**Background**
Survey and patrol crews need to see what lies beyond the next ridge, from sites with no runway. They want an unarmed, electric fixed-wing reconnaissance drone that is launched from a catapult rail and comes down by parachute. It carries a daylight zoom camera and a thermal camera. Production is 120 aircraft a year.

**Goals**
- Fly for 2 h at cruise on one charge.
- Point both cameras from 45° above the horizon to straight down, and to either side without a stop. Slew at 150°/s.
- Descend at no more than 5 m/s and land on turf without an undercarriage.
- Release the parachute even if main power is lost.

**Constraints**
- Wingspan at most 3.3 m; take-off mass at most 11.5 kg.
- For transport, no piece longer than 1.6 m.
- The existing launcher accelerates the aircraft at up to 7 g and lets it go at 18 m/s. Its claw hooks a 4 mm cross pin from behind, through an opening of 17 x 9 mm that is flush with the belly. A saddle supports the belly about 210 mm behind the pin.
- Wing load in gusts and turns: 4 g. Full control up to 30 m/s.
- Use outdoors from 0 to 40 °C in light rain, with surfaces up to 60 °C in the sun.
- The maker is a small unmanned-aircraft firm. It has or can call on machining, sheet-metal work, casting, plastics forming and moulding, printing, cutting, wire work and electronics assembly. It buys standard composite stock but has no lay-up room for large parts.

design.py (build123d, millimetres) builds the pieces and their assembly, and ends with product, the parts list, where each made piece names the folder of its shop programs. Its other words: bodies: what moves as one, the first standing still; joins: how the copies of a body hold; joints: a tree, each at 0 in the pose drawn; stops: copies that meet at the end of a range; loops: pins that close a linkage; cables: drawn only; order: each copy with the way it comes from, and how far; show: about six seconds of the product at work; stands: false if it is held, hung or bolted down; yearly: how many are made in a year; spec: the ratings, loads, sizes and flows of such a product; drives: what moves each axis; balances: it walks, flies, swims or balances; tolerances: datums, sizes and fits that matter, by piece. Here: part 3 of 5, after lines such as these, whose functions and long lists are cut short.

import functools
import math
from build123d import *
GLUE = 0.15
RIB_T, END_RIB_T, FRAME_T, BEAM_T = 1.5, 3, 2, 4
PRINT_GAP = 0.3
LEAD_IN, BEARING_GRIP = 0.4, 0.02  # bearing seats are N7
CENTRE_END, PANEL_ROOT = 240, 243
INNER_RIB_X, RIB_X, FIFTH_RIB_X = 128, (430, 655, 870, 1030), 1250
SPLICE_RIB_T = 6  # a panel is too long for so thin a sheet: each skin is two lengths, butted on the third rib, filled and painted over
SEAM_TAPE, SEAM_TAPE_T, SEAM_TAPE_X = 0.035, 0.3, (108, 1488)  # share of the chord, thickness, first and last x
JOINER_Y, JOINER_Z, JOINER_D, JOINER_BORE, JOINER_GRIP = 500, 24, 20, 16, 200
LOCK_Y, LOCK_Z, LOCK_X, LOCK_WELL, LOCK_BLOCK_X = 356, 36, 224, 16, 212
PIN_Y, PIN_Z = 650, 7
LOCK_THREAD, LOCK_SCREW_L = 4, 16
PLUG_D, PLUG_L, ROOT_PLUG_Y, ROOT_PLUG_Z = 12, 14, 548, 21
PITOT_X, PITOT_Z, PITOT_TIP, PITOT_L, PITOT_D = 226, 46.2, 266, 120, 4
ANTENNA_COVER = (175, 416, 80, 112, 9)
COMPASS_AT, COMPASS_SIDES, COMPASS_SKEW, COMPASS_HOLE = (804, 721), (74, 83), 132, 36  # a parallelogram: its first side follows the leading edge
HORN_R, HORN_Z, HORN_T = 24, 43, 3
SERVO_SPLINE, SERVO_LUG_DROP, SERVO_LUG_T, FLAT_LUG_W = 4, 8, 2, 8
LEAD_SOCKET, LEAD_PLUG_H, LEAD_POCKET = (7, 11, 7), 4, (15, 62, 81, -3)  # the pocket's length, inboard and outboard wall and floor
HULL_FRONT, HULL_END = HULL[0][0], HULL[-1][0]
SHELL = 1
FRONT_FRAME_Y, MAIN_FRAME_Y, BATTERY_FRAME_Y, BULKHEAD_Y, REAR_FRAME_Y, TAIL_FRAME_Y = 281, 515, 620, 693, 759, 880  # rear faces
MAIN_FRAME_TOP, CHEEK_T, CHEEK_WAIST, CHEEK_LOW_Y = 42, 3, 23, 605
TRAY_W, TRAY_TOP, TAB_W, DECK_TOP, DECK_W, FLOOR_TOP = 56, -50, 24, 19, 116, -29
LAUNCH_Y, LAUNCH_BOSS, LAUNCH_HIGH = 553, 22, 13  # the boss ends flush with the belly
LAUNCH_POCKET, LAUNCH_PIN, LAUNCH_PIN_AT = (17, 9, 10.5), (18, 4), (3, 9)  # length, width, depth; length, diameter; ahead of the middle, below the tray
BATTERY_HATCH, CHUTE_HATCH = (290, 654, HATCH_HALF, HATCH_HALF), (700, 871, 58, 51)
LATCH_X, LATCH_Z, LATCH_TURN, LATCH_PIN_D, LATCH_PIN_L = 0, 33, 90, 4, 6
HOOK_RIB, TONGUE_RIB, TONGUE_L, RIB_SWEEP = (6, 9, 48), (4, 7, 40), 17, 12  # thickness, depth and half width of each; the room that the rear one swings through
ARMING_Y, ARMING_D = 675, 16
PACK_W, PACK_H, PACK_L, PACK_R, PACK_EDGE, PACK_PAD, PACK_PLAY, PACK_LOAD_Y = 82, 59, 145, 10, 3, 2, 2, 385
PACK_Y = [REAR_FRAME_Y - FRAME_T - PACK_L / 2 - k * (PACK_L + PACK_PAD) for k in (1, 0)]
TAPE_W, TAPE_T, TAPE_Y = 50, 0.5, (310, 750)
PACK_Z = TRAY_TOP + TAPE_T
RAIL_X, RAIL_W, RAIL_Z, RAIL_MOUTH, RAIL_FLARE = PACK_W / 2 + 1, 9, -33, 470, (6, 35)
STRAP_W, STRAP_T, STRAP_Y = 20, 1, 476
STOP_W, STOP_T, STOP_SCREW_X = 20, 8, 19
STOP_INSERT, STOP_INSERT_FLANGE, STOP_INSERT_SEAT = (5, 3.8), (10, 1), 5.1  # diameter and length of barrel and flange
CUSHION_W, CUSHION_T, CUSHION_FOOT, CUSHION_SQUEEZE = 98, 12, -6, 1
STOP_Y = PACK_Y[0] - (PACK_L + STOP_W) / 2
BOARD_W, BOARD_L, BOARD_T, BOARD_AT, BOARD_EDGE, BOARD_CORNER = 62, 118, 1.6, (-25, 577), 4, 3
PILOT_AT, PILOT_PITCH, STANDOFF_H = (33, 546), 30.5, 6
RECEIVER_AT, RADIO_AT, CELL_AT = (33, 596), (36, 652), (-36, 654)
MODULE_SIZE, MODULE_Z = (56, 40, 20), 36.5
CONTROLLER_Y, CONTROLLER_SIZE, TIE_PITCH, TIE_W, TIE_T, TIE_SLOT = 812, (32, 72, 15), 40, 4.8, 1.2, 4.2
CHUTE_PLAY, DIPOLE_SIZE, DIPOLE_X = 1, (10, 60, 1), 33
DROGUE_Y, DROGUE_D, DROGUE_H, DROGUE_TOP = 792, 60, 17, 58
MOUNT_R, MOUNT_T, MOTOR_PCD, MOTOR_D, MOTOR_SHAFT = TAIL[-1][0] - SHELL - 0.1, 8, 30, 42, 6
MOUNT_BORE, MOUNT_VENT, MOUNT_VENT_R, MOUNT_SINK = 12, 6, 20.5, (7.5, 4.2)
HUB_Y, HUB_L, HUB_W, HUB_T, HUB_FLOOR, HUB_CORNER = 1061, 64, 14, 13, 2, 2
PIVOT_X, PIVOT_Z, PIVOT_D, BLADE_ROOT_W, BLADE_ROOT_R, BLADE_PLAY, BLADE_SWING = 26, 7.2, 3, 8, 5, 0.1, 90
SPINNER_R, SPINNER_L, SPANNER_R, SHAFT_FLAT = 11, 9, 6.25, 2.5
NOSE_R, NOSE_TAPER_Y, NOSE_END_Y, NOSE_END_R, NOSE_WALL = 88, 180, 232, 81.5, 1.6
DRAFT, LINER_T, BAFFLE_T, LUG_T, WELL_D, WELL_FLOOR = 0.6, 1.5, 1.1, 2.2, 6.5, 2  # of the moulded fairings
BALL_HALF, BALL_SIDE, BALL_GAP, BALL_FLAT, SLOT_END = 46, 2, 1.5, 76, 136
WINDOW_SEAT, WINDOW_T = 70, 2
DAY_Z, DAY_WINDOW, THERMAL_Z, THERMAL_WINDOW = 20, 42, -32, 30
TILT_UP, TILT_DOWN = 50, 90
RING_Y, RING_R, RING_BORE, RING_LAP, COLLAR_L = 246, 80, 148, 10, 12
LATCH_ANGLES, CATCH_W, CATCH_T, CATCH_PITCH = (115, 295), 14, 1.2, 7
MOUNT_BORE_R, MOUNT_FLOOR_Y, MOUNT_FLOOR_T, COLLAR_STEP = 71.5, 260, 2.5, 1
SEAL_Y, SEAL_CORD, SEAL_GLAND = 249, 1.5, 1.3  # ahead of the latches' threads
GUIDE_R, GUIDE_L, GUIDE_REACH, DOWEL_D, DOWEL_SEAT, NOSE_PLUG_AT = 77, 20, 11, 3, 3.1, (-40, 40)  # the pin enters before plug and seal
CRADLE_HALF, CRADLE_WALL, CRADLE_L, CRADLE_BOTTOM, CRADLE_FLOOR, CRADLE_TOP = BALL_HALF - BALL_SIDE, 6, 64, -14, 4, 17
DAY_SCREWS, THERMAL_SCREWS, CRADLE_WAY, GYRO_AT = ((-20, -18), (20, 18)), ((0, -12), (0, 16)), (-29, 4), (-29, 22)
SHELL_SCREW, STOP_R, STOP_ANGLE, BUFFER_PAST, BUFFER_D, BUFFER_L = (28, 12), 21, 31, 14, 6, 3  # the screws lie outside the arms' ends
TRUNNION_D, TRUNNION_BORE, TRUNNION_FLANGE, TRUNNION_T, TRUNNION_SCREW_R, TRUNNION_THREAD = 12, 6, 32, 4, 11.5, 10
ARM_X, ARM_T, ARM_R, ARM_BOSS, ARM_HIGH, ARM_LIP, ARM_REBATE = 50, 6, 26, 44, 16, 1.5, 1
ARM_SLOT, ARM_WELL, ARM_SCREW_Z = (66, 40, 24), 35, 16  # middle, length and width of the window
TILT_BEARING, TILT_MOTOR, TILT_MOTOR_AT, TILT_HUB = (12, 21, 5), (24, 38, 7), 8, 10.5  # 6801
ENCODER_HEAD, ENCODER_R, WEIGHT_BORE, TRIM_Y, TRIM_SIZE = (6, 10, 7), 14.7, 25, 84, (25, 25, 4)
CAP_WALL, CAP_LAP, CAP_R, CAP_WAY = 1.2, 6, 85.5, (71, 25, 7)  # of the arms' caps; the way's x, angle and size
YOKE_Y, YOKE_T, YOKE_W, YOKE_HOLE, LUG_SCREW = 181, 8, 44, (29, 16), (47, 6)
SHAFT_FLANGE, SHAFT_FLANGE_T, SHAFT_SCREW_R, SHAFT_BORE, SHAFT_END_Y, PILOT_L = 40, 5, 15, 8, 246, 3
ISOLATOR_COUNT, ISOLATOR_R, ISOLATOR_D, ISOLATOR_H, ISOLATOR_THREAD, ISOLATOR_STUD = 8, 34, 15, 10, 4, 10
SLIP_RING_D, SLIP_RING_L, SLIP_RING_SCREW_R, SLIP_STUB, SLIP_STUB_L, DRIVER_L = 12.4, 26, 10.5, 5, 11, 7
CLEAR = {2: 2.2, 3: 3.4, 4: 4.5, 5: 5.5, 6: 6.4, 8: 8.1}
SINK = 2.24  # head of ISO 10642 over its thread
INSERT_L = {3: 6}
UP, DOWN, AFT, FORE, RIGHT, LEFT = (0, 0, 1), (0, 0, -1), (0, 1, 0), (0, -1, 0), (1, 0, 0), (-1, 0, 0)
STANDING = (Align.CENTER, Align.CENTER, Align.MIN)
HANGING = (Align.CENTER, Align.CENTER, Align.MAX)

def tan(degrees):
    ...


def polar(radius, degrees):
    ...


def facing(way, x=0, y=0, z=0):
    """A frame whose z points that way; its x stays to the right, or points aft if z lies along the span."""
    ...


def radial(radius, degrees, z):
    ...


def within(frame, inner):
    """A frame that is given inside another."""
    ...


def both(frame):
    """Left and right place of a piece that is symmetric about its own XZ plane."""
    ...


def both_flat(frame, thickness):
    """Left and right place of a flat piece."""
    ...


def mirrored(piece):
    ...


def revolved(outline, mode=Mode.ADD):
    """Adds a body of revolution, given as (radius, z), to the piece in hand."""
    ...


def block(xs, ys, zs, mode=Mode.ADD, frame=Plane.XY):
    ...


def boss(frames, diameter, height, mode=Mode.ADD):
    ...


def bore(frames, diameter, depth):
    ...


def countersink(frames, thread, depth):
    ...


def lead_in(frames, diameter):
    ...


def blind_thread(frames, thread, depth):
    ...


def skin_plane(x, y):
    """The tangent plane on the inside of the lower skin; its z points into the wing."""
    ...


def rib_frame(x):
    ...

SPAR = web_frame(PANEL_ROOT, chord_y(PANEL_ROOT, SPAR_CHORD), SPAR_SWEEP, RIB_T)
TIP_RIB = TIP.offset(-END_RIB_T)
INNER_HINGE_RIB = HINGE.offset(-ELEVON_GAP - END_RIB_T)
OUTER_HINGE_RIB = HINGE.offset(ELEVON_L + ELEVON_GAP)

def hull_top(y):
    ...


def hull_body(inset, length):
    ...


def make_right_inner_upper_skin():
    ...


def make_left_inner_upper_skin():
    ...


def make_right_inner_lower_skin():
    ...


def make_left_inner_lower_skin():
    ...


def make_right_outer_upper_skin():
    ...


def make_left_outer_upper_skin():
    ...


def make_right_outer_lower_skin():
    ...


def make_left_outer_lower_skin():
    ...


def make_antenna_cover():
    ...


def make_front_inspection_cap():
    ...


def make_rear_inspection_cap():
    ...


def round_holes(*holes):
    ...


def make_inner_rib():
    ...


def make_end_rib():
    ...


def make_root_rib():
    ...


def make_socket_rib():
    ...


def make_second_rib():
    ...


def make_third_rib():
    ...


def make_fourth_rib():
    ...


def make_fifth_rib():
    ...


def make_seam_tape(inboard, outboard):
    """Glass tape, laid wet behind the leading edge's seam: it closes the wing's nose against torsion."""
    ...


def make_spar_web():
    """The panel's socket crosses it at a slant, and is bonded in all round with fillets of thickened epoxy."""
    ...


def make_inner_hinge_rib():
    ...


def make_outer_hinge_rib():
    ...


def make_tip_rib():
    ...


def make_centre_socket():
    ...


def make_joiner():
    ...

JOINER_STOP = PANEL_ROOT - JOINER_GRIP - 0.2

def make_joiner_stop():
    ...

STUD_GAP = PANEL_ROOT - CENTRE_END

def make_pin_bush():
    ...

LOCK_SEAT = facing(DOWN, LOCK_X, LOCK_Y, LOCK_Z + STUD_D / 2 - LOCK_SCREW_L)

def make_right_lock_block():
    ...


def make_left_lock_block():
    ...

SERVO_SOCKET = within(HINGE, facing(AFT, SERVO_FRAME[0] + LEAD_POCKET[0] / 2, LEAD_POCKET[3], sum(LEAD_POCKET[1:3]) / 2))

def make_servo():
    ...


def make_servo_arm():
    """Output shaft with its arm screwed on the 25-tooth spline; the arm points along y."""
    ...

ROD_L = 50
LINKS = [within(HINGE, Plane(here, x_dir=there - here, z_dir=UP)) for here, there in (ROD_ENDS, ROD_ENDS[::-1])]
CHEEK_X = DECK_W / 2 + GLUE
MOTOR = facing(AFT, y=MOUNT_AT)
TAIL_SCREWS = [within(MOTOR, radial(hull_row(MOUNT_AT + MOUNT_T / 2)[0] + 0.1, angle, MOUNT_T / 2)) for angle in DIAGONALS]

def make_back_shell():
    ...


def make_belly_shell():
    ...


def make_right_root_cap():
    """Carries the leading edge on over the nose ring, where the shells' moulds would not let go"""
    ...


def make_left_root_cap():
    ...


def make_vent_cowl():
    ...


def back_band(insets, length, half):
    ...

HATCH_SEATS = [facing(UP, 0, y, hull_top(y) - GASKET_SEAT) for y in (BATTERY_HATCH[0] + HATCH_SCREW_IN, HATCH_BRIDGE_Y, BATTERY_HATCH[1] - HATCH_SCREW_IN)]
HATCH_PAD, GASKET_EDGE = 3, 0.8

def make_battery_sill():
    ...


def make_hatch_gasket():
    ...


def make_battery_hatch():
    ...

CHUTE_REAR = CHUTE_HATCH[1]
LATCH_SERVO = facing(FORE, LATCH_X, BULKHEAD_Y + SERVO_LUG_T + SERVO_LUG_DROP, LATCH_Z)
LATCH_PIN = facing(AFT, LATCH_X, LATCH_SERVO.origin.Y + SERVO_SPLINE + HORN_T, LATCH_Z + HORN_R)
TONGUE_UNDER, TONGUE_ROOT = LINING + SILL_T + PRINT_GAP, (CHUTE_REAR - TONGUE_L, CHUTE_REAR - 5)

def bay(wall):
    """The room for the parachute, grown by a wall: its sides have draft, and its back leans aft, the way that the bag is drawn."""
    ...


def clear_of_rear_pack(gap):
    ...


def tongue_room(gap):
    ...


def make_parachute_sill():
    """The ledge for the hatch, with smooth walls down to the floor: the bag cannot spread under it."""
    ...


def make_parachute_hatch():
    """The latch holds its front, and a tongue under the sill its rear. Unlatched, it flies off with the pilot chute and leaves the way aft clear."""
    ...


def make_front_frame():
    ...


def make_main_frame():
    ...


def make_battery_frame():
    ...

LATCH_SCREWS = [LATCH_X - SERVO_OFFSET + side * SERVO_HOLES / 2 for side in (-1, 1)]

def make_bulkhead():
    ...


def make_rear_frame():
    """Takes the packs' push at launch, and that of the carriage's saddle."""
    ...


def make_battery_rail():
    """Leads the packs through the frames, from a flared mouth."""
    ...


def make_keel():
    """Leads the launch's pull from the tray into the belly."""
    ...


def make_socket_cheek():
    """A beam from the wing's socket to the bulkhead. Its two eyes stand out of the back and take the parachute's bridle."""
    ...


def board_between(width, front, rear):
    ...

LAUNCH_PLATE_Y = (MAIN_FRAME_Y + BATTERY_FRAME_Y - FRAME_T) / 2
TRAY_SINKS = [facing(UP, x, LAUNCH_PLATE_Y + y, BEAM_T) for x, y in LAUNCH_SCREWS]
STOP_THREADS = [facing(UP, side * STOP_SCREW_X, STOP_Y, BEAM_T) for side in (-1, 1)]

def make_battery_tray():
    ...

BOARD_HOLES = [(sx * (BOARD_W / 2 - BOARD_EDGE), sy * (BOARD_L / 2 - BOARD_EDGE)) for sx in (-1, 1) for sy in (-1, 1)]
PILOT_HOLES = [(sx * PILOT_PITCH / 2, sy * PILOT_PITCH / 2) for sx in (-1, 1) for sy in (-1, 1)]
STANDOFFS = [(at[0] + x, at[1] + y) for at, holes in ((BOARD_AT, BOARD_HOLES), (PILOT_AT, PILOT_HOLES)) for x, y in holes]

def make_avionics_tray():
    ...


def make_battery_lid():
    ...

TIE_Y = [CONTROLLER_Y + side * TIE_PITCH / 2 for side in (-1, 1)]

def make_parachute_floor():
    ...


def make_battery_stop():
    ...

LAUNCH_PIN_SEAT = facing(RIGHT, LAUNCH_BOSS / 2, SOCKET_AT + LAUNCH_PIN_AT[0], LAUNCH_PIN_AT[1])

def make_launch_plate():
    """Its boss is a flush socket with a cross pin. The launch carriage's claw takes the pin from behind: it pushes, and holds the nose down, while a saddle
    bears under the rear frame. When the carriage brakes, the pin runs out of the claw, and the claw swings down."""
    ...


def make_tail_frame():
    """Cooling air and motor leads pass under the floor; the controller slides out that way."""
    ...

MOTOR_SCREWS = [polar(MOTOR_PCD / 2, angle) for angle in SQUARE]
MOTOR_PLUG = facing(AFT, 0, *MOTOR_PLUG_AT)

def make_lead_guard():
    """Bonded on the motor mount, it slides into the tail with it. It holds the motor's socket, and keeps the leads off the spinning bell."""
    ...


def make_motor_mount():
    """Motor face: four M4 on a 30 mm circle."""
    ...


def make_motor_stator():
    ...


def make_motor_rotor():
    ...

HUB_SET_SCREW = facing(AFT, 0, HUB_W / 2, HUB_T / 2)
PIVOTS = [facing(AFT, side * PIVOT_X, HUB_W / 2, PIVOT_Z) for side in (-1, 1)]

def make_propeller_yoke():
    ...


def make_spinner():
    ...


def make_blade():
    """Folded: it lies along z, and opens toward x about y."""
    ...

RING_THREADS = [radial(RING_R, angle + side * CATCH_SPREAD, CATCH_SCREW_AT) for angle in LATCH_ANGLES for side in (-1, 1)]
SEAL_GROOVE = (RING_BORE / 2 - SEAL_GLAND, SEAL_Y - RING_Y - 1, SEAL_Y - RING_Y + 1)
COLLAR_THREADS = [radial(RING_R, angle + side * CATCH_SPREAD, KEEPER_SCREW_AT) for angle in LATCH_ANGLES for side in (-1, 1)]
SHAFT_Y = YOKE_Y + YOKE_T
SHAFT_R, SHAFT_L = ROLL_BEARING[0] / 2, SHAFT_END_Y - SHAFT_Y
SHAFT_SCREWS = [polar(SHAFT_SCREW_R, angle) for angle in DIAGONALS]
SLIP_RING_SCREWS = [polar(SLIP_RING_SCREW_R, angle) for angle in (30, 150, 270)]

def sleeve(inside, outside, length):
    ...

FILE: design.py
def make_slip_ring():
    with BuildPart() as case:
        revolved([(0, 2), (13.5, 2), (13.5, 0), (SLIP_RING_D / 2, 0), (SLIP_RING_D / 2, -SLIP_RING_L), (SLIP_STUB / 2 + 0.03, -SLIP_RING_L), (SLIP_STUB / 2 + 0.03, -3), (0, -3)])
        boss([facing(UP, *at) for at in SLIP_RING_SCREWS], CLEAR[2], 2, Mode.SUBTRACT)
    return case.part


def make_slip_ring_rotor():
    return make_disc(SLIP_STUB, SLIP_RING_L + SLIP_STUB_L - 3.1)


def make_isolator():
    with BuildPart() as isolator:
        Cylinder(ISOLATOR_D / 2, ISOLATOR_H, align=STANDING)
        boss([Plane.XY.offset(-ISOLATOR_STUD)], ISOLATOR_THREAD, ISOLATOR_H + 2 * ISOLATOR_STUD)
    return isolator.part


# ---------------------------------------------------------------- Yoke and tilt joint

YOKE_HALF, YOKE_THREAD_L = ARM_X + ARM_REBATE, 8
YOKE_THREADS = [facing((side, 0, 0), side * YOKE_HALF, y, YOKE_T / 2) for side in (-1, 1) for y in (-ARM_SCREW_Z, ARM_SCREW_Z)]
LUG_SCREWS = [(sx * LUG_SCREW[0], sy * LUG_SCREW[1]) for sx in (-1, 1) for sy in (-1, 1)]


def make_yoke_back():
    with BuildPart() as back:
        with BuildSketch():
            Rectangle(2 * YOKE_HALF, YOKE_W)
            round_holes((0, 0, 2 * SHAFT_R), *[(side * YOKE_HOLE[0], 0, YOKE_HOLE[1]) for side in (-1, 1)], *[(*at, CLEAR[3]) for at in SHAFT_SCREWS], *[(*at, 3) for at in LUG_SCREWS])
        extrude(amount=YOKE_T)
        lead_in([Plane.XY.offset(YOKE_T)], 2 * SHAFT_R)
        blind_thread(YOKE_THREADS, 3, YOKE_THREAD_L)
    return back.part


ARM_L, ARM_STATOR, ARM_SEAT, ARM_EYE = SHAFT_Y - NOSE_R, TILT_MOTOR[1] + 0.04, TILT_BEARING[1] - BEARING_GRIP, TILT_BEARING[1] - 2.5
ARM_SCREWS = [(ARM_L - YOKE_T / 2, y) for y in (-ARM_SCREW_Z, ARM_SCREW_Z)]
BUFFERS = [polar(STOP_R, STOP_ANGLE + past) for past in (-TILT_UP - BUFFER_PAST, TILT_DOWN + BUFFER_PAST)]


def arm_plan():
    with BuildSketch() as plan:
        Circle(ARM_R)
        Polygon((0, -ARM_R), (ARM_L, -YOKE_W / 2), (ARM_L, YOKE_W / 2), (0, ARM_R), align=None)
    return plan.sketch


def make_yoke_arm():
    with BuildPart() as arm:
        extrude(arm_plan(), amount=ARM_T)
        boss([Plane.XY], ARM_BOSS, ARM_HIGH)
        top = Plane.XY.offset(ARM_HIGH)
        bore([top], ARM_STATOR, ARM_HIGH - TILT_MOTOR_AT)
        bore([top], ARM_SEAT, ARM_HIGH - ARM_LIP)
        bore([top], ARM_EYE, ARM_HIGH)
        lead_in([top], ARM_STATOR)
        lead_in([Plane.XY.offset(TILT_MOTOR_AT)], ARM_SEAT)
        with BuildSketch():
            with Locations((ARM_SLOT[0], 0)):
                SlotOverall(*ARM_SLOT[1:])
        extrude(amount=ARM_T, mode=Mode.SUBTRACT)
        boss([facing(UP, *at) for at in ARM_SCREWS], CLEAR[3], ARM_T, Mode.SUBTRACT)
        boss([facing(UP, ARM_WELL)], 3, ARM_T, Mode.SUBTRACT)
        boss([facing(UP, *at) for at in BUFFERS], DOWEL_SEAT, BUFFER_L, Mode.SUBTRACT)
        block((ARM_L - YOKE_T, ARM_L), (-ARM_R, ARM_R), (0, ARM_REBATE), Mode.SUBTRACT)
    return arm.part


def make_arm_cap():
    """Keeps the rain off the tilt motor or its encoder. The leads enter by one hole, which is sealed round them."""
    x, _, way = CAP_WAY
    with BuildPart() as cap:
        for wall, mode in ((CAP_WALL, Mode.ADD), (0, Mode.SUBTRACT)):
            radius, dome = ARM_BOSS / 2 + GLUE + wall, CAP_R - CAP_WALL + wall
            with BuildSketch(Plane.XZ) as half:
                Circle(dome)
                with Locations((0, ARM_X + ARM_HIGH - CAP_LAP)):
                    Rectangle(radius, NOSE_R, align=Align.MIN, mode=Mode.INTERSECT)
            revolve(half.sketch, axis=Axis.Z, mode=mode)
        boss([facing(RIGHT, z=x)], way, ARM_BOSS, Mode.SUBTRACT)
    return cap.part


WEIGHT_T = ARM_HIGH - TILT_MOTOR_AT


def make_counterweight():
    """Lies round the encoder, and balances the tilt motor in the other arm."""
    with BuildPart() as weight:
        with BuildSketch():
            Circle(TILT_MOTOR[1] / 2 - GLUE)
            Circle(WEIGHT_BORE / 2, mode=Mode.SUBTRACT)
            Rectangle(TILT_MOTOR[1], ENCODER_HEAD[1] + 1, align=(Align.MIN, Align.CENTER), mode=Mode.SUBTRACT)
        extrude(amount=WEIGHT_T)
    return weight.part


TILT_SEAT = ARM_X + ARM_LIP - CRADLE_HALF
TILT_NUT = TILT_SEAT + TILT_BEARING[2] + TILT_HUB
TRUNNION_R, TRUNNION_L = TRUNNION_D / 2, TILT_NUT + 6
TRUNNION_OUTSIDE = [(TRUNNION_THREAD / 2 - 0.6, TRUNNION_L), (TRUNNION_THREAD / 2, TRUNNION_L - 0.6), (TRUNNION_THREAD / 2, TILT_NUT - 2), (TRUNNION_R - 0.4, TILT_NUT - 2),
                    (TRUNNION_R, TILT_NUT - 2.4), (TRUNNION_R, TILT_SEAT), (TRUNNION_R + 1.2, TILT_SEAT), (TRUNNION_R + 1.2, TRUNNION_T), (TRUNNION_FLANGE / 2, TRUNNION_T), (TRUNNION_FLANGE / 2, 0)]
TRUNNION_PILOT = [(TRUNNION_R - 0.52, -PILOT_L), (TRUNNION_R - 0.02, 0.5 - PILOT_L), (TRUNNION_R - 0.02, 0)]
TRUNNION_SCREWS = [polar(TRUNNION_SCREW_R, angle) for angle in (0, 90, 180)]  # they fit one way only
TRUNNIONS = [Plane((side * CRADLE_HALF, 0, 0), x_dir=(0, side, 0), z_dir=(side, 0, 0)) for side in (-1, 1)]


def make_trunnion():
    with BuildPart() as trunnion:
        revolved(TRUNNION_OUTSIDE + TRUNNION_PILOT[::-1] + [(TRUNNION_BORE / 2, -PILOT_L), (TRUNNION_BORE / 2, TRUNNION_L)])
        countersink([facing(UP, *at, TRUNNION_T) for at in TRUNNION_SCREWS], 3, TRUNNION_T)
    return trunnion.part


def on_sides(*centres):
    return [within(side, facing(UP, *at)) for side in TRUNNIONS for at in centres]


SHELL_THREADS = on_sides((-SHELL_SCREW[0], SHELL_SCREW[1]), SHELL_SCREW)
TRUNNION_THREADS = on_sides(*TRUNNION_SCREWS)
STOP_HOLE = facing(RIGHT, CRADLE_HALF, *polar(STOP_R, STOP_ANGLE))
CRADLE_DECK, CRADLE_WAY_D = CRADLE_BOTTOM + CRADLE_FLOOR, 8


def make_cradle():
    with BuildPart() as cradle:
        block((-CRADLE_HALF, CRADLE_HALF), (-CRADLE_L / 2, CRADLE_L / 2), (CRADLE_BOTTOM, CRADLE_TOP))
        block((CRADLE_WALL - CRADLE_HALF, CRADLE_HALF - CRADLE_WALL), (-CRADLE_L, CRADLE_L), (CRADLE_DECK, CRADLE_TOP), Mode.SUBTRACT)
        bore(TRUNNIONS, TRUNNION_D, CRADLE_WALL)
        lead_in(TRUNNIONS, TRUNNION_D)
        bore(SHELL_THREADS + TRUNNION_THREADS, 3, CRADLE_WALL)
        bore([STOP_HOLE], DOWEL_SEAT, CRADLE_WALL)
        bore([facing(UP, *at, CRADLE_DECK) for at in DAY_SCREWS], CLEAR[3], CRADLE_FLOOR)
        bore([facing(UP, *CRADLE_WAY, CRADLE_DECK)], CRADLE_WAY_D, CRADLE_FLOOR)
        countersink([facing(UP, *at, CRADLE_DECK) for at in THERMAL_SCREWS], 3, CRADLE_FLOOR)
    return cradle.part


def make_grommet():
    groove, lip, bore_r = CRADLE_WAY_D / 2 - 0.05, 1.5, 2.5
    with BuildPart() as grommet:
        revolved([(bore_r, -lip), (groove + 1, -lip), (groove + 1, 0), (groove, 0), (groove, CRADLE_FLOOR), (bore_r, CRADLE_FLOOR)])
    return grommet.part


LENS_Y = WINDOW_SEAT - 6


def make_daylight_camera():
    with BuildPart() as camera:
        with BuildSketch(facing(AFT, y=-34, z=CRADLE_DECK + 28)):
            RectangleRounded(50, 56, 2)
        extrude(amount=80)
        boss([facing(AFT, y=-LENS_Y, z=DAY_Z)], 42, 32)
        bore([facing(FORE, y=-LENS_Y, z=DAY_Z)], 34, 2)
        bore([facing(DOWN, *at, CRADLE_DECK) for at in DAY_SCREWS], 3, 6)
    return camera.part


def make_thermal_camera():
    with BuildPart() as camera:
        with BuildSketch(facing(AFT, y=-20, z=THERMAL_Z)):
            RectangleRounded(32, 2 * (CRADLE_BOTTOM - THERMAL_Z), 3)
        extrude(amount=60)
        boss([facing(AFT, y=-LENS_Y, z=THERMAL_Z)], 28, 46)
        bore([facing(FORE, y=-LENS_Y, z=THERMAL_Z)], 22, 2)
        bore([facing(UP, *at, CRADLE_BOTTOM) for at in THERMAL_SCREWS], 3, 6)
    return camera.part


def make_window(diameter):
    with BuildPart() as window:
        Cylinder(diameter / 2, WINDOW_T, align=STANDING)
    return window.part


# ---------------------------------------------------------------- Nose shells

WINDOWS = [(facing(FORE, y=-WINDOW_SEAT, z=z), diameter) for z, diameter in ((DAY_Z, DAY_WINDOW), (THERMAL_Z, THERMAL_WINDOW))]
SHELL_SCREWS = [frame.offset(BALL_SIDE) for frame in SHELL_THREADS]


def ball_body(radius, half, front=NOSE_R + 5):
    """A sphere with flat sides, and a flat face for the windows."""
    with BuildPart() as ball:
        Sphere(radius, rotation=(0, 90, 0))
        block((-half, half), (-front, 100), (-100, 100), Mode.INTERSECT)
    return ball.part


def ball_shell(way):
    with BuildPart() as shell:
        add(ball_body(NOSE_R, BALL_HALF, BALL_FLAT))
        add(ball_body(NOSE_R - NOSE_WALL, CRADLE_HALF, BALL_FLAT - NOSE_WALL), mode=Mode.SUBTRACT)
        block((-100, 100), (way * 0.1, way * 100), (-100, 100), Mode.INTERSECT)
        boss([facing(RIGHT, -100)], TRUNNION_FLANGE + 2 * PRINT_GAP, 200, Mode.SUBTRACT)
        countersink([frame for frame in SHELL_SCREWS if frame.origin.Y * way > 0], 3, 3)
    return shell.part


def make_front_ball_shell():
    with BuildPart() as shell:
        add(ball_shell(-1))
        for frame, diameter in WINDOWS:
            boss([frame.offset(-2)], diameter + 4, 8)
        add(ball_body(NOSE_R + 0.01, BALL_HALF + 1, BALL_FLAT + 0.01), mode=Mode.INTERSECT)
        for frame, diameter in WINDOWS:
            boss([frame], diameter + 0.4, 20, Mode.SUBTRACT)
            bore([frame], diameter - 4, 5)
    return shell.part


def make_rear_ball_shell():
    lap = NOSE_R - NOSE_WALL - PRINT_GAP
    with BuildPart() as lip:  # laps under the front shell
        add(ball_body(NOSE_R - 0.5, CRADLE_HALF - 2))
        block((-100, 100), (0.4, 4), (-100, 100), Mode.INTERSECT)
        add(ball_body(lap, CRADLE_HALF - 2))
        add(ball_body(lap - 1.2, CRADLE_HALF), mode=Mode.SUBTRACT)
        block((-100, 100), (-4, 4), (-100, 100), Mode.INTERSECT)
    with BuildPart() as pad:  # for the trim weight
        Sphere(NOSE_R - NOSE_WALL / 2)
        block((-100, 100), (TRIM_Y, 100), (-100, 100), Mode.INTERSECT)
    with BuildPart() as shell:
        add(ball_shell(1))
        add(lip.part)
        with BuildSketch(STOP_HOLE):  # open forward, so that the shell draws off past the pin
            with Locations((-STOP_R / 4, 0)):
                SlotCenterToCenter(STOP_R / 2, DOWEL_D + 0.6)
        extrude(amount=BALL_SIDE, mode=Mode.SUBTRACT)
        add(pad.part)
    return shell.part


def capsule(inset):
    """The nose's outer form about the tilt axis' middle."""
    radius, end = NOSE_R - inset, NOSE_END_Y - NOSE_R + inset
    with BuildPart() as body:
        with BuildSketch():
            with BuildLine():
                RadiusArc((0, -radius), (radius, 0), -radius)
                side = Line((radius, 0), (radius, NOSE_TAPER_Y - NOSE_R))
                TangentArc(side @ 1, (NOSE_END_R - inset * 1.3, end), tangent=AFT)
                Polyline((NOSE_END_R - inset * 1.3, end), (0, end), (0, -radius))
            make_face()
        revolve(axis=Axis((0, 0, 0), AFT))
    return body.part


LINER_X, FAIRING_SEAM = BALL_HALF + BALL_GAP, 0.1
CHEEK_EDGE, SLOT_REAR = LINER_X + LINER_T, SLOT_END - NOSE_R
FAIRING_WELL = facing(RIGHT, ARM_X + ARM_T + WELL_FLOOR, ARM_WELL)
LUG_FRONT = ARM_L + (ARM_X + ARM_T - LUG_SCREW[0]) * tan(DRAFT)
LUG_HOLES = [facing(AFT, LUG_SCREW[0], LUG_FRONT + LUG_T, side * LUG_SCREW[1]) for side in (-1, 1)]


def under_fairing(reach):
    """All that lies inboard of the fairing's edge: the ball's slot, with draft at its end, and the other half of the nose."""
    with BuildPart() as room:
        with BuildSketch():
            Polygon((CHEEK_EDGE, -reach), (CHEEK_EDGE, SLOT_REAR), (FAIRING_SEAM, SLOT_REAR + (CHEEK_EDGE - FAIRING_SEAM) * tan(DRAFT)), (FAIRING_SEAM, reach), (-reach, reach), (-reach, -reach), align=None)
        extrude(amount=reach, both=True)
    return room.part


def drafted_rib(x, y, thickness, height):
    """Adds a rib that grows from its tip at x toward the fairing's side."""
    with BuildSketch(facing(RIGHT, x, y)) as tip:
        Rectangle(thickness, height)
    extrude(tip.sketch, amount=NOSE_R - x, taper=-DRAFT)


def well_pin():
    """The screw's well, and the hole in its floor."""
    with BuildPart() as pin:
        with Locations(FAIRING_WELL):
            Cone(WELL_D / 2, WELL_D / 2 + 40 * tan(DRAFT), 40, align=STANDING)
            Cylinder(CLEAR[3] / 2, WELL_FLOOR, align=HANGING)
    return pin.part


@functools.cache
def fairing_moulding():
    with BuildPart() as ribs:
        drafted_rib(0, SLOT_REAR + CHEEK_EDGE * tan(DRAFT) + BAFFLE_T / 2, BAFFLE_T, 2 * NOSE_R)  # closes the slot behind the ball
        Sphere(NOSE_R + BALL_GAP, rotation=(0, 90, 0), mode=Mode.SUBTRACT)
        drafted_rib(LUG_SCREW[0] - 5, LUG_FRONT + LUG_T / 2, LUG_T - 10 * tan(DRAFT), 22)  # lug behind the yoke
        drafted_rib(LUG_SCREW[0] + 5, LUG_FRONT + LUG_T + 3, 8, BAFFLE_T)
        fillet(ribs.edges(Select.NEW).sort_by(SortBy.LENGTH)[-2:], NOSE_WALL / 2)
        with Locations(FAIRING_WELL.offset(-WELL_FLOOR)):
            Cone(WELL_D / 2 + NOSE_WALL, WELL_D / 2 + NOSE_WALL + 40 * tan(DRAFT), 40, align=STANDING)
        add(capsule(NOSE_WALL / 2), mode=Mode.INTERSECT)
    with BuildPart() as fairing:
        add(capsule(0))
        add(capsule(NOSE_WALL), mode=Mode.SUBTRACT)
        add(ribs.part)
        fillet(fairing.edges(Select.NEW), NOSE_WALL / 2)
        add([under_fairing(2 * NOSE_R), well_pin()], mode=Mode.SUBTRACT)
    return fairing.part


def make_nose_fairing():
    """One side; the same piece, turned over, is the other."""
    with BuildPart() as fairing:
        add(fairing_moulding())
        bore([hole.offset(1) for hole in LUG_HOLES], CLEAR[3], LUG_T + 2)
    return fairing.part


def make_cheek_liner():
    """Closes the fairing's cheek toward the ball, and is notched for the arm."""
    radius = math.sqrt(NOSE_R**2 - CHEEK_EDGE**2)
    with BuildPart() as liner:
        with BuildSketch():
            Circle(radius)
            Rectangle(radius, 2 * radius, align=(Align.MIN, Align.CENTER))
            with Locations((SLOT_REAR - GLUE, 0)):
                Rectangle(radius, 2 * radius, align=(Align.MIN, Align.CENTER), mode=Mode.SUBTRACT)
            with Locations((-ARM_R - 2, 0)):
                RectangleRounded(2 * radius, 2 * ARM_R + 4, 4, align=(Align.MIN, Align.CENTER), mode=Mode.SUBTRACT)
        extrude(amount=LINER_T)
    return liner.part


# ---------------------------------------------------------------- Electrics and bought units


def make_power_board():
    with BuildPart() as board:
        with BuildSketch():
            RectangleRounded(BOARD_W, BOARD_L, BOARD_CORNER)
            round_holes(*[(*at, 3.2) for at in BOARD_HOLES])
        extrude(amount=BOARD_T)
    return board.part


def make_case(width, length, height, corner=2):
    with BuildPart() as case:
        with BuildSketch():
            RectangleRounded(width, length, corner)
        extrude(amount=height)
    return case.part


def make_autopilot():
    """Four M3 on a 30.5 mm square."""
    with BuildPart() as pilot:
        add(make_case(39, 39, BOARD_T, 3))
        add(make_case(23, 37, 11))
        boss([facing(UP, *at) for at in PILOT_HOLES], 3.2, BOARD_T, Mode.SUBTRACT)
    return pilot.part


def make_motor_controller():
    with BuildPart() as controller:
        add(make_case(*CONTROLLER_SIZE))
        with Locations((0, 0, CONTROLLER_SIZE[2])):
            with GridLocations(4, 0, 6, 1):
                Box(2, CONTROLLER_SIZE[1], 10, mode=Mode.SUBTRACT)
    return controller.part


def make_cable_tie(width, height):
    """Round a unit and the board that carries it."""
    with BuildPart() as tie:
        with BuildSketch(facing(FORE, z=-height / 2)):
            RectangleRounded(width + 2 * TIE_T, height + 2 * TIE_T, TIE_T)
            Rectangle(width, height, mode=Mode.SUBTRACT)
        extrude(amount=TIE_W / 2, both=True)
    return tie.part


def make_glide_tape():
    with BuildPart() as tape:
        with BuildSketch():
            board_between(TAPE_W, *TAPE_Y)
            round_holes(*[(side * STOP_SCREW_X, STOP_Y, 4) for side in (-1, 1)])
        extrude(amount=TAPE_T)
    return tape.part


def make_battery():
    with BuildPart() as pack:
        with BuildSketch(facing(FORE, z=PACK_H / 2)):
            RectangleRounded(PACK_W, PACK_H, PACK_R)
        extrude(amount=PACK_L / 2, both=True)
        fillet([edge for end in pack.faces().filter_by(Plane.XZ) for edge in end.edges()], PACK_EDGE)  # the shrink sleeve rounds its ends
    return pack.part


def make_pack_cushion():
    """A foam arch under the lid. The rear pack's last 12 mm slide into it: it holds that pack down and in the middle, as the strap does the front one."""
    with BuildPart() as cushion:
        with BuildSketch():
            with Locations((0, CUSHION_FOOT)):
                Rectangle(CUSHION_W, DECK_TOP - FRAME_T - CUSHION_FOOT, align=(Align.CENTER, Align.MIN))
            with Locations((0, PACK_Z + PACK_H / 2)):
                RectangleRounded(PACK_W - 2 * CUSHION_SQUEEZE, PACK_H - 2 * CUSHION_SQUEEZE, PACK_R - CUSHION_SQUEEZE, mode=Mode.SUBTRACT)
        extrude(amount=CUSHION_T)
    return cushion.part


def strap_outline(gap):
    with BuildSketch() as outline:
        Polygon((-TRAY_W / 2, -BEAM_T), (TRAY_W / 2, -BEAM_T), (PACK_W / 2, 2), (PACK_W / 2, TAPE_T + PACK_H), (-PACK_W / 2, TAPE_T + PACK_H), (-PACK_W / 2, 2), align=None)
        fillet(outline.vertices().group_by(Axis.Y)[-1], PACK_R)
        if gap:
            offset(amount=gap)
    return outline.sketch


def make_battery_strap():
    with BuildPart() as strap:
        with BuildSketch(facing(FORE)):
            add(strap_outline(STRAP_T))
            add(strap_outline(0), mode=Mode.SUBTRACT)
        extrude(amount=STRAP_W / 2, both=True)
    return strap.part

def make_parachute():
    """The soft bag fills the bay, over the rear pack's lid, with a hollow for the pilot chute."""
    with BuildPart() as bag:
        add(bay(-CHUTE_PLAY))
        add(hull_body(SHELL + CHUTE_PLAY / 2, CHUTE_HATCH[:2]), mode=Mode.INTERSECT)
        clear_of_rear_pack(CHUTE_PLAY / 2)
        tongue_room(CHUTE_PLAY)
        add(back_band((0, TONGUE_RIB[1] + CHUTE_PLAY), (TONGUE_ROOT[0] - RIB_SWEEP, CHUTE_REAR), TONGUE_RIB[2] + CHUTE_PLAY), mode=Mode.SUBTRACT)
        for y in TIE_Y:
            block((-CONTROLLER_SIZE[0] / 2 - 2, CONTROLLER_SIZE[0] / 2 + 2), (y - TIE_W, y + TIE_W), (FLOOR_TOP, FLOOR_TOP + TIE_T + 0.3), Mode.SUBTRACT)
        boss([facing(UP, 0, DROGUE_Y - 1.5, DROGUE_TOP - DROGUE_H)], DROGUE_D + 5, 50, Mode.SUBTRACT)
    return bag.part


def make_disc(diameter, height):
    with BuildPart() as disc:
        Cylinder(diameter / 2, height, align=STANDING)
    return disc.part


def make_plug(play=0.1):
    """Its mating face lies on z = 0."""
    with BuildPart() as plug:
        revolved([(0, 6), (3, 6), (3.6 - play, 5.5), (3.6 - play, 0), (PLUG_D / 2, 0), (PLUG_D / 2, -PLUG_L), (0, -PLUG_L)])
    return plug.part


def make_socket():
    with BuildPart() as socket:
        revolved([(0, 6.5), (3.6, 6.5), (3.6, 0.6), (4.2, 0.1), (PLUG_D / 2, 0.1), (PLUG_D / 2, PLUG_L), (0, PLUG_L)])
    return socket.part


def make_lead_socket():
    width, length, height = LEAD_SOCKET
    with BuildPart() as socket:
        add(make_case(*LEAD_SOCKET, 0.5))
        with Locations((0, 0, height)):
            Box(width - 2, length - 2, height - 2, align=HANGING, mode=Mode.SUBTRACT)
    return socket.part


def make_lead_plug():
    width, length, height = LEAD_SOCKET
    with BuildPart() as plug:
        with Locations((0, 0, height)):
            add(make_case(width, length, LEAD_PLUG_H, 0.5))
            Box(width - 2, length - 2, height - 2, align=HANGING)
    return plug.part


def make_arming_socket():
    with BuildPart() as socket:
        revolved([(0, -10), (5.5, -10), (5.5, 1), (ARMING_D / 2, 1), (ARMING_D / 2, -18), (0, -18)])
    return socket.part


def make_arming_plug():
    with BuildPart() as plug:
        revolved([(0, -10), (5.5, -10), (5.5, 1), (7, 1), (7, 6), (5, 8), (0, 8)])
    return plug.part


def make_pitot_tube():
    with BuildPart() as tube:
        revolved([(0.6, 0), (1.2, 0), (PITOT_D / 2, 4), (PITOT_D / 2, PITOT_L), (0.6, PITOT_L)])
    return tube.part


# ---------------------------------------------------------------- Standard parts


def hexagon(across_flats, z, height, mode=Mode.ADD):
    with BuildSketch(Plane.XY.offset(z)) as section:
        RegularPolygon(across_flats / 2, 6, major_radius=False)
    extrude(section.sketch, amount=height, mode=mode)


def make_cap_screw(thread, length):
    head, key = {2: (3.8, 1.5), 3: (5.5, 2.5), 4: (7, 3)}[thread]
    with BuildPart() as screw:
        revolved([(0, -length), (thread / 2, -length), (thread / 2, 0), (head / 2, 0), (head / 2, 0.9 * thread), (head / 2 - 0.1 * thread, thread), (0, thread)])
        hexagon(key, 0.45 * thread, thread, Mode.SUBTRACT)
    return screw.part


def make_button_screw(thread, length, head, height, key):
    with BuildPart() as screw:
        with BuildSketch(Plane.XZ):
            with BuildLine():
                Polyline((0.2 * head, height), (0, height), (0, -length), (thread / 2, -length), (thread / 2, 0), (head / 2, 0), (head / 2, 0.15 * height))
                RadiusArc((head / 2, 0.15 * height), (0.2 * head, height), -0.6 * head)
            make_face()
        revolve(axis=Axis.Z)
        hexagon(key, 0.3 * height, height, Mode.SUBTRACT)
    return screw.part


def make_countersunk_screw(thread, length):
    head = SINK * thread
    with BuildPart() as screw:
        revolved([(0, -length), (thread / 2, -length), (thread / 2, (thread - head) / 2), (head / 2, 0), (0, 0)])
        hexagon({3: 2, 5: 3}[thread], -0.44 * thread, thread, Mode.SUBTRACT)
    return screw.part


def make_tapping_screw():
    with BuildPart() as screw:
        revolved([(0, -9.5), (0.3, -9.5), (1.45, -7.2), (1.45, 0), (2.75, 0), (2.75, 1.4), (1.8, 2.4), (0, 2.4)])
        with Locations((0, 0, 2.4)):
            Box(3, 0.7, 2.4, mode=Mode.SUBTRACT)
            Box(0.7, 3, 2.4, mode=Mode.SUBTRACT)
    return screw.part


def make_thumb_screw():
    with BuildPart() as screw:
        revolved([(0, -12), (1.5, -12), (1.5, 0), (3, 0), (3, 5), (6, 5), (6, 7.5), (0, 7.5)])
    return screw.part


def make_nut(thread, across_flats, height):
    with BuildPart() as nut:
        hexagon(across_flats, 0, height)
        Cylinder(thread / 2, height, align=STANDING, mode=Mode.SUBTRACT)
    return nut.part


def make_insert(thread):
    with BuildPart() as insert:
        Cylinder(thread / 2 + 0.5, INSERT_L[thread], align=HANGING)
        Cylinder(thread / 2, INSERT_L[thread], align=HANGING, mode=Mode.SUBTRACT)
    return insert.part


def make_stop_insert():
    """Bonded into the tray from below: the screw draws its flange against the laminate."""
    with BuildPart() as insert:
        boss([facing(UP)], *STOP_INSERT)
        boss([facing(DOWN)], *STOP_INSERT_FLANGE)
        Hole(3 / 2)
    return insert.part


def make_dowel(length, diameter=DOWEL_D):
    with BuildPart() as dowel:
        Cylinder(diameter / 2, length, align=STANDING)
        chamfer(dowel.edges().filter_by(GeomType.CIRCLE), diameter / 10)
    return dowel.part


def make_set_screw(length):
    with BuildPart() as screw:
        revolved([(0, -length), (1.15, -length), (1.5, 0.35 - length), (1.5, 0), (0, 0)])
        hexagon(1.5, -2, 2, Mode.SUBTRACT)
    return screw.part


def make_pushrod():
    with BuildPart() as rod:
        Cylinder(1.5, ROD_L, align=HANGING)
    return rod.part


def make_standoff():
    """M3 thread inside at the top, M3 stud below."""
    with BuildPart() as standoff:
        hexagon(5.5, 0, STANDOFF_H)
        Cylinder(1.5, 6.5, align=HANGING)
        bore([Plane.XY.offset(STANDOFF_H)], 3, 5)
    return standoff.part


def make_nose_seal():
    with BuildPart() as seal:
        Torus(SEAL_GROOVE[0] + SEAL_CORD / 2, SEAL_CORD / 2)
    return seal.part


# ---------------------------------------------------------------- Where the pieces stand. Of a pair, the left one is the first.

HERE = Plane.XY
BALL = facing(UP, y=NOSE_R)
ARMS = [facing((side, 0, 0), side * ARM_X, NOSE_R) for side in (-1, 1)]
BUFFER_SEATS = [within(ARMS[1], facing(UP, *at, -BUFFER_L)) for at in BUFFERS]
ARM_CAPS = [Plane(BALL.origin, x_dir=(0, *polar(1, CAP_WAY[1])), z_dir=arm.z_dir) for arm in ARMS]
GYRO = within(BALL, facing(DOWN, *GYRO_AT, CRADLE_BOTTOM))
YOKE = facing(AFT, y=YOKE_Y)
RING = facing(AFT, y=RING_Y)
HUB = facing(AFT, y=HUB_Y)
LAUNCH = facing(DOWN, 0, LAUNCH_PLATE_Y, TRAY_TOP - BEAM_T)
BLADES = [within(HUB, Plane((side * PIVOT_X, 0, PIVOT_Z), x_dir=(side, 0, 0), z_dir=UP)) for side in (-1, 1)]
BOARD_Z = DECK_TOP + STANDOFF_H
MODULE_Y = MAIN_FRAME_Y - FRAME_T - MODULE_SIZE[1] / 2
NOSE_PLUG = facing(AFT, NOSE_PLUG_AT[0], HULL_FRONT, NOSE_PLUG_AT[1])
ROOT_PLUG = facing(LEFT, PANEL_ROOT - STUD_GAP / 2, ROOT_PLUG_Y, ROOT_PLUG_Z)
STUDS = [facing(LEFT, PANEL_ROOT, y, z) for y, z in ((LOCK_Y, LOCK_Z), (PIN_Y, PIN_Z))]
ARMING = facing(UP, 0, ARMING_Y, hull_top(ARMING_Y))
ANTENNA = skin_plane(*ANTENNA_COVER[:2]).offset(0.5)
DIPOLE = facing(AFT, DIPOLE_X, TAIL_FRAME_Y)
COMPASS = both(skin_plane(*COMPASS_AT).offset(0.5))[0]
LEAD_SOCKETS = [*both(SERVO_SOCKET), COMPASS.offset(6)]
GIMBAL_BOARD = within(RING, Plane((*polar(57, 135), MOUNT_FLOOR_Y - RING_Y), x_dir=(1, 1, 0), z_dir=DOWN))
LATCHES = [radial(RING_R, angle, 0) for angle in LATCH_ANGLES]
LATCH_BOLTS = [within(RING, seat.offset(CATCH_T + 0.3)) for seat in COLLAR_THREADS + RING_THREADS]
LINK_SCREWS = [Plane(link.offset(-2).origin, z_dir=-link.z_dir) for link in LINKS]


def roll_axis(y, x=0, z=0):
    return facing(AFT, x, y, z)


def inside(frame, frames):
    return [within(frame, inner) for inner in frames]


def paired(frames):
    """All the left places, then all the right ones."""
    return [both(frame)[side] for side in (0, 1) for frame in frames]


def turned_over(frame):
    return Plane(frame.origin, x_dir=frame.x_dir, z_dir=-frame.z_dir)


def placed(piece, frames):
    return [frame.location * piece for frame in frames]


if __name__ == "__main__":
    cap_screw, countersunk, nut = map(functools.cache, (make_cap_screw, make_countersunk_screw, make_nut))
    small_button = make_button_screw(3, 6, 5.7, 1.65, 2)
    assembly = Compound(children=[
        Location() * make_belly_shell(),  # Belly shell-1
        Location() * make_back_shell(),  # Back shell-1
        Location() * make_left_root_cap(),  # Left root cap-1
        Location() * make_right_root_cap(),  # Right root cap-1
        Location() * make_vent_cowl(),  # Vent cowl-1
        facing(FORE, y=FRONT_FRAME_Y).location * make_front_frame(),  # Front frame-1
        facing(FORE, y=MAIN_FRAME_Y).location * make_main_frame(),  # Main frame-1
        facing(FORE, y=BATTERY_FRAME_Y).location * make_battery_frame(),  # Battery frame-1
        facing(FORE, y=BULKHEAD_Y).location * make_bulkhead(),  # Bulkhead-1
        facing(FORE, y=REAR_FRAME_Y).location * make_rear_frame(),  # Rear frame-1
        facing(FORE, y=TAIL_FRAME_Y).location * make_tail_frame(),  # Tail frame-1
        *placed(make_battery_rail(), both_flat(HERE.offset(RAIL_Z - BEAM_T / 2), BEAM_T)),  # Battery rail
        rib_frame(-BEAM_T / 2).location * make_keel(),  # Keel-1
        *placed(make_socket_cheek(), both_flat(rib_frame(CHEEK_X), CHEEK_T)),  # Socket cheek
        Pos(0, 0, TRAY_TOP - BEAM_T) * make_battery_tray(),  # Battery tray-1
        *placed(make_stop_insert(), inside(HERE.offset(TRAY_TOP - 2 * BEAM_T), STOP_THREADS)),  # Stop insert
        Pos(0, STOP_Y, PACK_Z) * make_battery_stop(),  # Battery stop-1
        *placed(make_thumb_screw(), inside(HERE.offset(PACK_Z + STOP_T - BEAM_T), STOP_THREADS)),  # Stop screw
        Pos(0, 0, DECK_TOP - FRAME_T) * make_battery_lid(),  # Battery lid-1
        Pos(0, 0, DECK_TOP - FRAME_T) * make_avionics_tray(),  # Avionics tray-1
        Pos(0, 0, FLOOR_TOP - FRAME_T) * make_parachute_floor(),  # Parachute floor-1
        LAUNCH.location * make_launch_plate(),  # Launch plate-1
        within(LAUNCH, LAUNCH_PIN_SEAT.offset(-(LAUNCH_BOSS + LAUNCH_PIN[0]) / 2)).location * make_dowel(*LAUNCH_PIN),  # Launch pin-1
        *placed(countersunk(5, 10), inside(HERE.offset(TRAY_TOP - BEAM_T), TRAY_SINKS)),  # Launch plate screw
        Location() * make_battery_sill(),  # Battery sill-1
        Location() * make_hatch_gasket(),  # Hatch gasket-1
        Location() * make_battery_hatch(),  # Battery hatch-1
        *placed(make_insert(3), HATCH_SEATS),  # Hatch insert
        *placed(make_button_screw(3, 8, 5.7, 1.65, 2), [seat.offset(HATCH_PAD) for seat in HATCH_SEATS]),  # Hatch screw
        Location() * make_parachute_sill(),  # Parachute sill-1
        Location() * make_parachute_hatch(),  # Parachute hatch-1
        Location() * make_parachute(),  # Parachute-1
        Pos(0, DROGUE_Y, DROGUE_TOP - DROGUE_H) * make_disc(DROGUE_D, DROGUE_H),  # Pilot chute-1
        LATCH_SERVO.location * make_servo(),  # Latch servo-1
        LATCH_SERVO.location * make_servo_arm(),  # Latch arm-1
        LATCH_PIN.location * sleeve(CLEAR[2], LATCH_PIN_D, LATCH_PIN_L),  # Latch pin-1
        LATCH_PIN.offset(LATCH_PIN_L).location * cap_screw(2, 12),  # Latch pin screw-1
        turned_over(LATCH_PIN.offset(-HORN_T)).location * nut(2, 4, 1.6),  # Latch pin nut, thread lock-1
        *placed(cap_screw(2, 8), [facing(FORE, x, BULKHEAD_Y - FRAME_T, LATCH_Z) for x in LATCH_SCREWS]),  # Latch servo screw
        *placed(nut(2, 4, 1.6), [facing(AFT, x, BULKHEAD_Y + SERVO_LUG_T, LATCH_Z) for x in LATCH_SCREWS]),  # Latch servo nut

        Pos(0, 0, TRAY_TOP) * make_glide_tape(),  # Glide tape-1
        *placed(make_battery(), [facing(UP, 0, y, PACK_Z) for y in PACK_Y]),  # Battery
        facing(AFT, 0, PACK_Y[0] + PACK_L / 2, PACK_Z + PACK_H / 2).location * make_case(30, 20, PACK_PAD),  # Battery pad-1
        facing(FORE, y=REAR_FRAME_Y - FRAME_T).location * make_pack_cushion(),  # Pack cushion-1
        Pos(0, STRAP_Y, TRAY_TOP) * make_battery_strap(),  # Battery strap-1
        Pos(0, MODULE_Y, MODULE_Z) * make_case(*MODULE_SIZE),  # Power module-1
        ARMING.location * make_arming_socket(),  # Arming socket-1
        ARMING.location * make_arming_plug(),  # Arming plug-1
        facing(DOWN, 0, CONTROLLER_Y, FLOOR_TOP - FRAME_T).location * make_motor_controller(),  # Motor controller-1
        *placed(make_cable_tie(CONTROLLER_SIZE[0], CONTROLLER_SIZE[2] + FRAME_T), [facing(UP, 0, y, FLOOR_TOP) for y in TIE_Y]),  # Controller tie
        *placed(make_standoff(), [facing(UP, *at, DECK_TOP) for at in STANDOFFS]),  # Standoff
        *placed(nut(3, 5.5, 2.4), [facing(DOWN, *at, DECK_TOP - FRAME_T) for at in STANDOFFS]),  # Standoff nut
        *placed(small_button, [facing(UP, *at, BOARD_Z + BOARD_T) for at in STANDOFFS]),  # Board screw
        Pos(*BOARD_AT, BOARD_Z) * make_power_board(),  # Power board-1
        Pos(*PILOT_AT, BOARD_Z) * make_autopilot(),  # Autopilot-1
        Pos(*RECEIVER_AT, DECK_TOP) * make_case(36, 36, 11, 5),  # Satellite receiver-1
        Pos(*RADIO_AT, DECK_TOP) * make_case(36, 54, 13),  # Radio-1
        Pos(*CELL_AT, DECK_TOP) * make_case(30, 32, 12, 3),  # Backup cell-1

        MOTOR.location * make_lead_guard(),  # Lead guard-1
        MOTOR_PLUG.location * make_socket(),  # Motor socket-1
        MOTOR_PLUG.location * make_plug(play=0),  # Motor plug-1
        DIPOLE.location * make_case(*DIPOLE_SIZE, 1),  # Dipole-1
        *placed(small_button, TAIL_SCREWS),  # Tail screw
        MOTOR.location * make_motor_mount(),  # Motor mount-1
        MOTOR.location * make_motor_stator(),  # Motor stator-1
        MOTOR.location * make_motor_rotor(),  # Motor rotor-1
        *placed(cap_screw(4, 10), inside(MOTOR, [facing(UP, *at, MOUNT_T - MOUNT_SINK[1]) for at in MOTOR_SCREWS])),  # Motor screw, thread lock
        HUB.location * make_propeller_yoke(),  # Propeller yoke-1
        within(HUB, HUB_SET_SCREW.offset(SHAFT_FLAT + 4 - HUB_W / 2)).location * make_set_screw(4),  # Yoke set screw, thread lock-1
        HUB.offset(HUB_T).location * make_spinner(),  # Spinner-1
        *placed(make_blade(), BLADES),  # Propeller blade
        *placed(cap_screw(3, 20), inside(HUB, PIVOTS)),  # Pivot screw
        *placed(nut(3, 5.5, 4), inside(HUB, [turned_over(pivot.offset(-HUB_W)) for pivot in PIVOTS])),  # Pivot nut

        Location() * mirrored(make_seam_tape(SEAM_TAPE_X[0], LOCK_BLOCK_X)),  # Left centre seam tape-1
        Location() * make_seam_tape(SEAM_TAPE_X[0], LOCK_BLOCK_X),  # Right centre seam tape-1
        *placed(make_inner_rib(), both_flat(rib_frame(INNER_RIB_X), RIB_T)),  # Inner rib
        *placed(make_end_rib(), both_flat(rib_frame(CENTRE_END - END_RIB_T), END_RIB_T)),  # End rib
        facing(RIGHT, -CENTRE_END, JOINER_Y, JOINER_Z).location * make_centre_socket(),  # Centre socket-1
        facing(RIGHT, -JOINER_STOP, JOINER_Y, JOINER_Z).location * make_joiner_stop(),  # Joiner stop-1
        *placed(make_joiner(), both(facing(RIGHT, PANEL_ROOT - JOINER_GRIP, JOINER_Y, JOINER_Z))),  # Joiner
        *placed(make_pin_bush(), both(facing(RIGHT, CENTRE_END - END_RIB_T, PIN_Y, PIN_Z))),  # Pin bush
        Location() * make_left_lock_block(),  # Left lock block-1
        Location() * make_right_lock_block(),  # Right lock block-1
        *placed(make_button_screw(LOCK_THREAD, LOCK_SCREW_L, 7.6, 2.2, 2.5), both(LOCK_SEAT)),  # Lock screw, nylon patch
        *placed(make_socket(), [*both(ROOT_PLUG), NOSE_PLUG]),  # Socket
        *placed(make_plug(), [*both(ROOT_PLUG), NOSE_PLUG]),  # Plug
        facing(AFT, PITOT_X, PITOT_TIP, PITOT_Z).location * make_pitot_tube(),  # Pitot tube-1
        Location() * make_antenna_cover(),  # Antenna cover-1
        ANTENNA.location * make_case(24, 24, 6),  # Antenna-1
        Location() * make_front_inspection_cap(),  # Front inspection cap-1
        Location() * make_rear_inspection_cap(),  # Rear inspection cap-1

        Location() * make_left_inner_upper_skin(),  # Left inner upper skin-1
        Location() * make_left_inner_lower_skin(),  # Left inner lower skin-1
        Location() * make_left_outer_upper_skin(),  # Left outer upper skin-1
        Location() * make_left_outer_lower_skin(),  # Left outer lower skin-1
        Location() * make_right_inner_upper_skin(),  # Right inner upper skin-1
        Location() * make_right_inner_lower_skin(),  # Right inner lower skin-1
        Location() * make_right_outer_upper_skin(),  # Right outer upper skin-1
        Location() * make_right_outer_lower_skin(),  # Right outer lower skin-1
        Location() * mirrored(make_seam_tape(PANEL_ROOT + END_RIB_T, SEAM_TAPE_X[1])),  # Left seam tape-1
        Location() * make_seam_tape(PANEL_ROOT + END_RIB_T, SEAM_TAPE_X[1]),  # Right seam tape-1
        *placed(make_root_rib(), both_flat(rib_frame(PANEL_ROOT), END_RIB_T)),  # Root rib
        *placed(make_socket_rib(), both_flat(rib_frame(RIB_X[0]), RIB_T)),  # Socket rib
        *placed(make_second_rib(), both_flat(rib_frame(RIB_X[1]), RIB_T)),  # Second rib
        *placed(make_third_rib(), both_flat(rib_frame(RIB_X[2]), SPLICE_RIB_T)),  # Third rib
        *placed(make_fourth_rib(), both_flat(rib_frame(RIB_X[3]), RIB_T)),  # Fourth rib
        *placed(make_fifth_rib(), both_flat(rib_frame(FIFTH_RIB_X), RIB_T)),  # Fifth rib
        *placed(make_tip_rib(), both_flat(TIP_RIB, END_RIB_T)),  # Tip rib
        *placed(make_inner_hinge_rib(), both_flat(INNER_HINGE_RIB, END_RIB_T)),  # Inner hinge rib
        *placed(make_outer_hinge_rib(), both_flat(OUTER_HINGE_RIB, END_RIB_T)),  # Outer hinge rib
        *placed(make_spar_web(), both_flat(SPAR, RIB_T)),  # Spar web
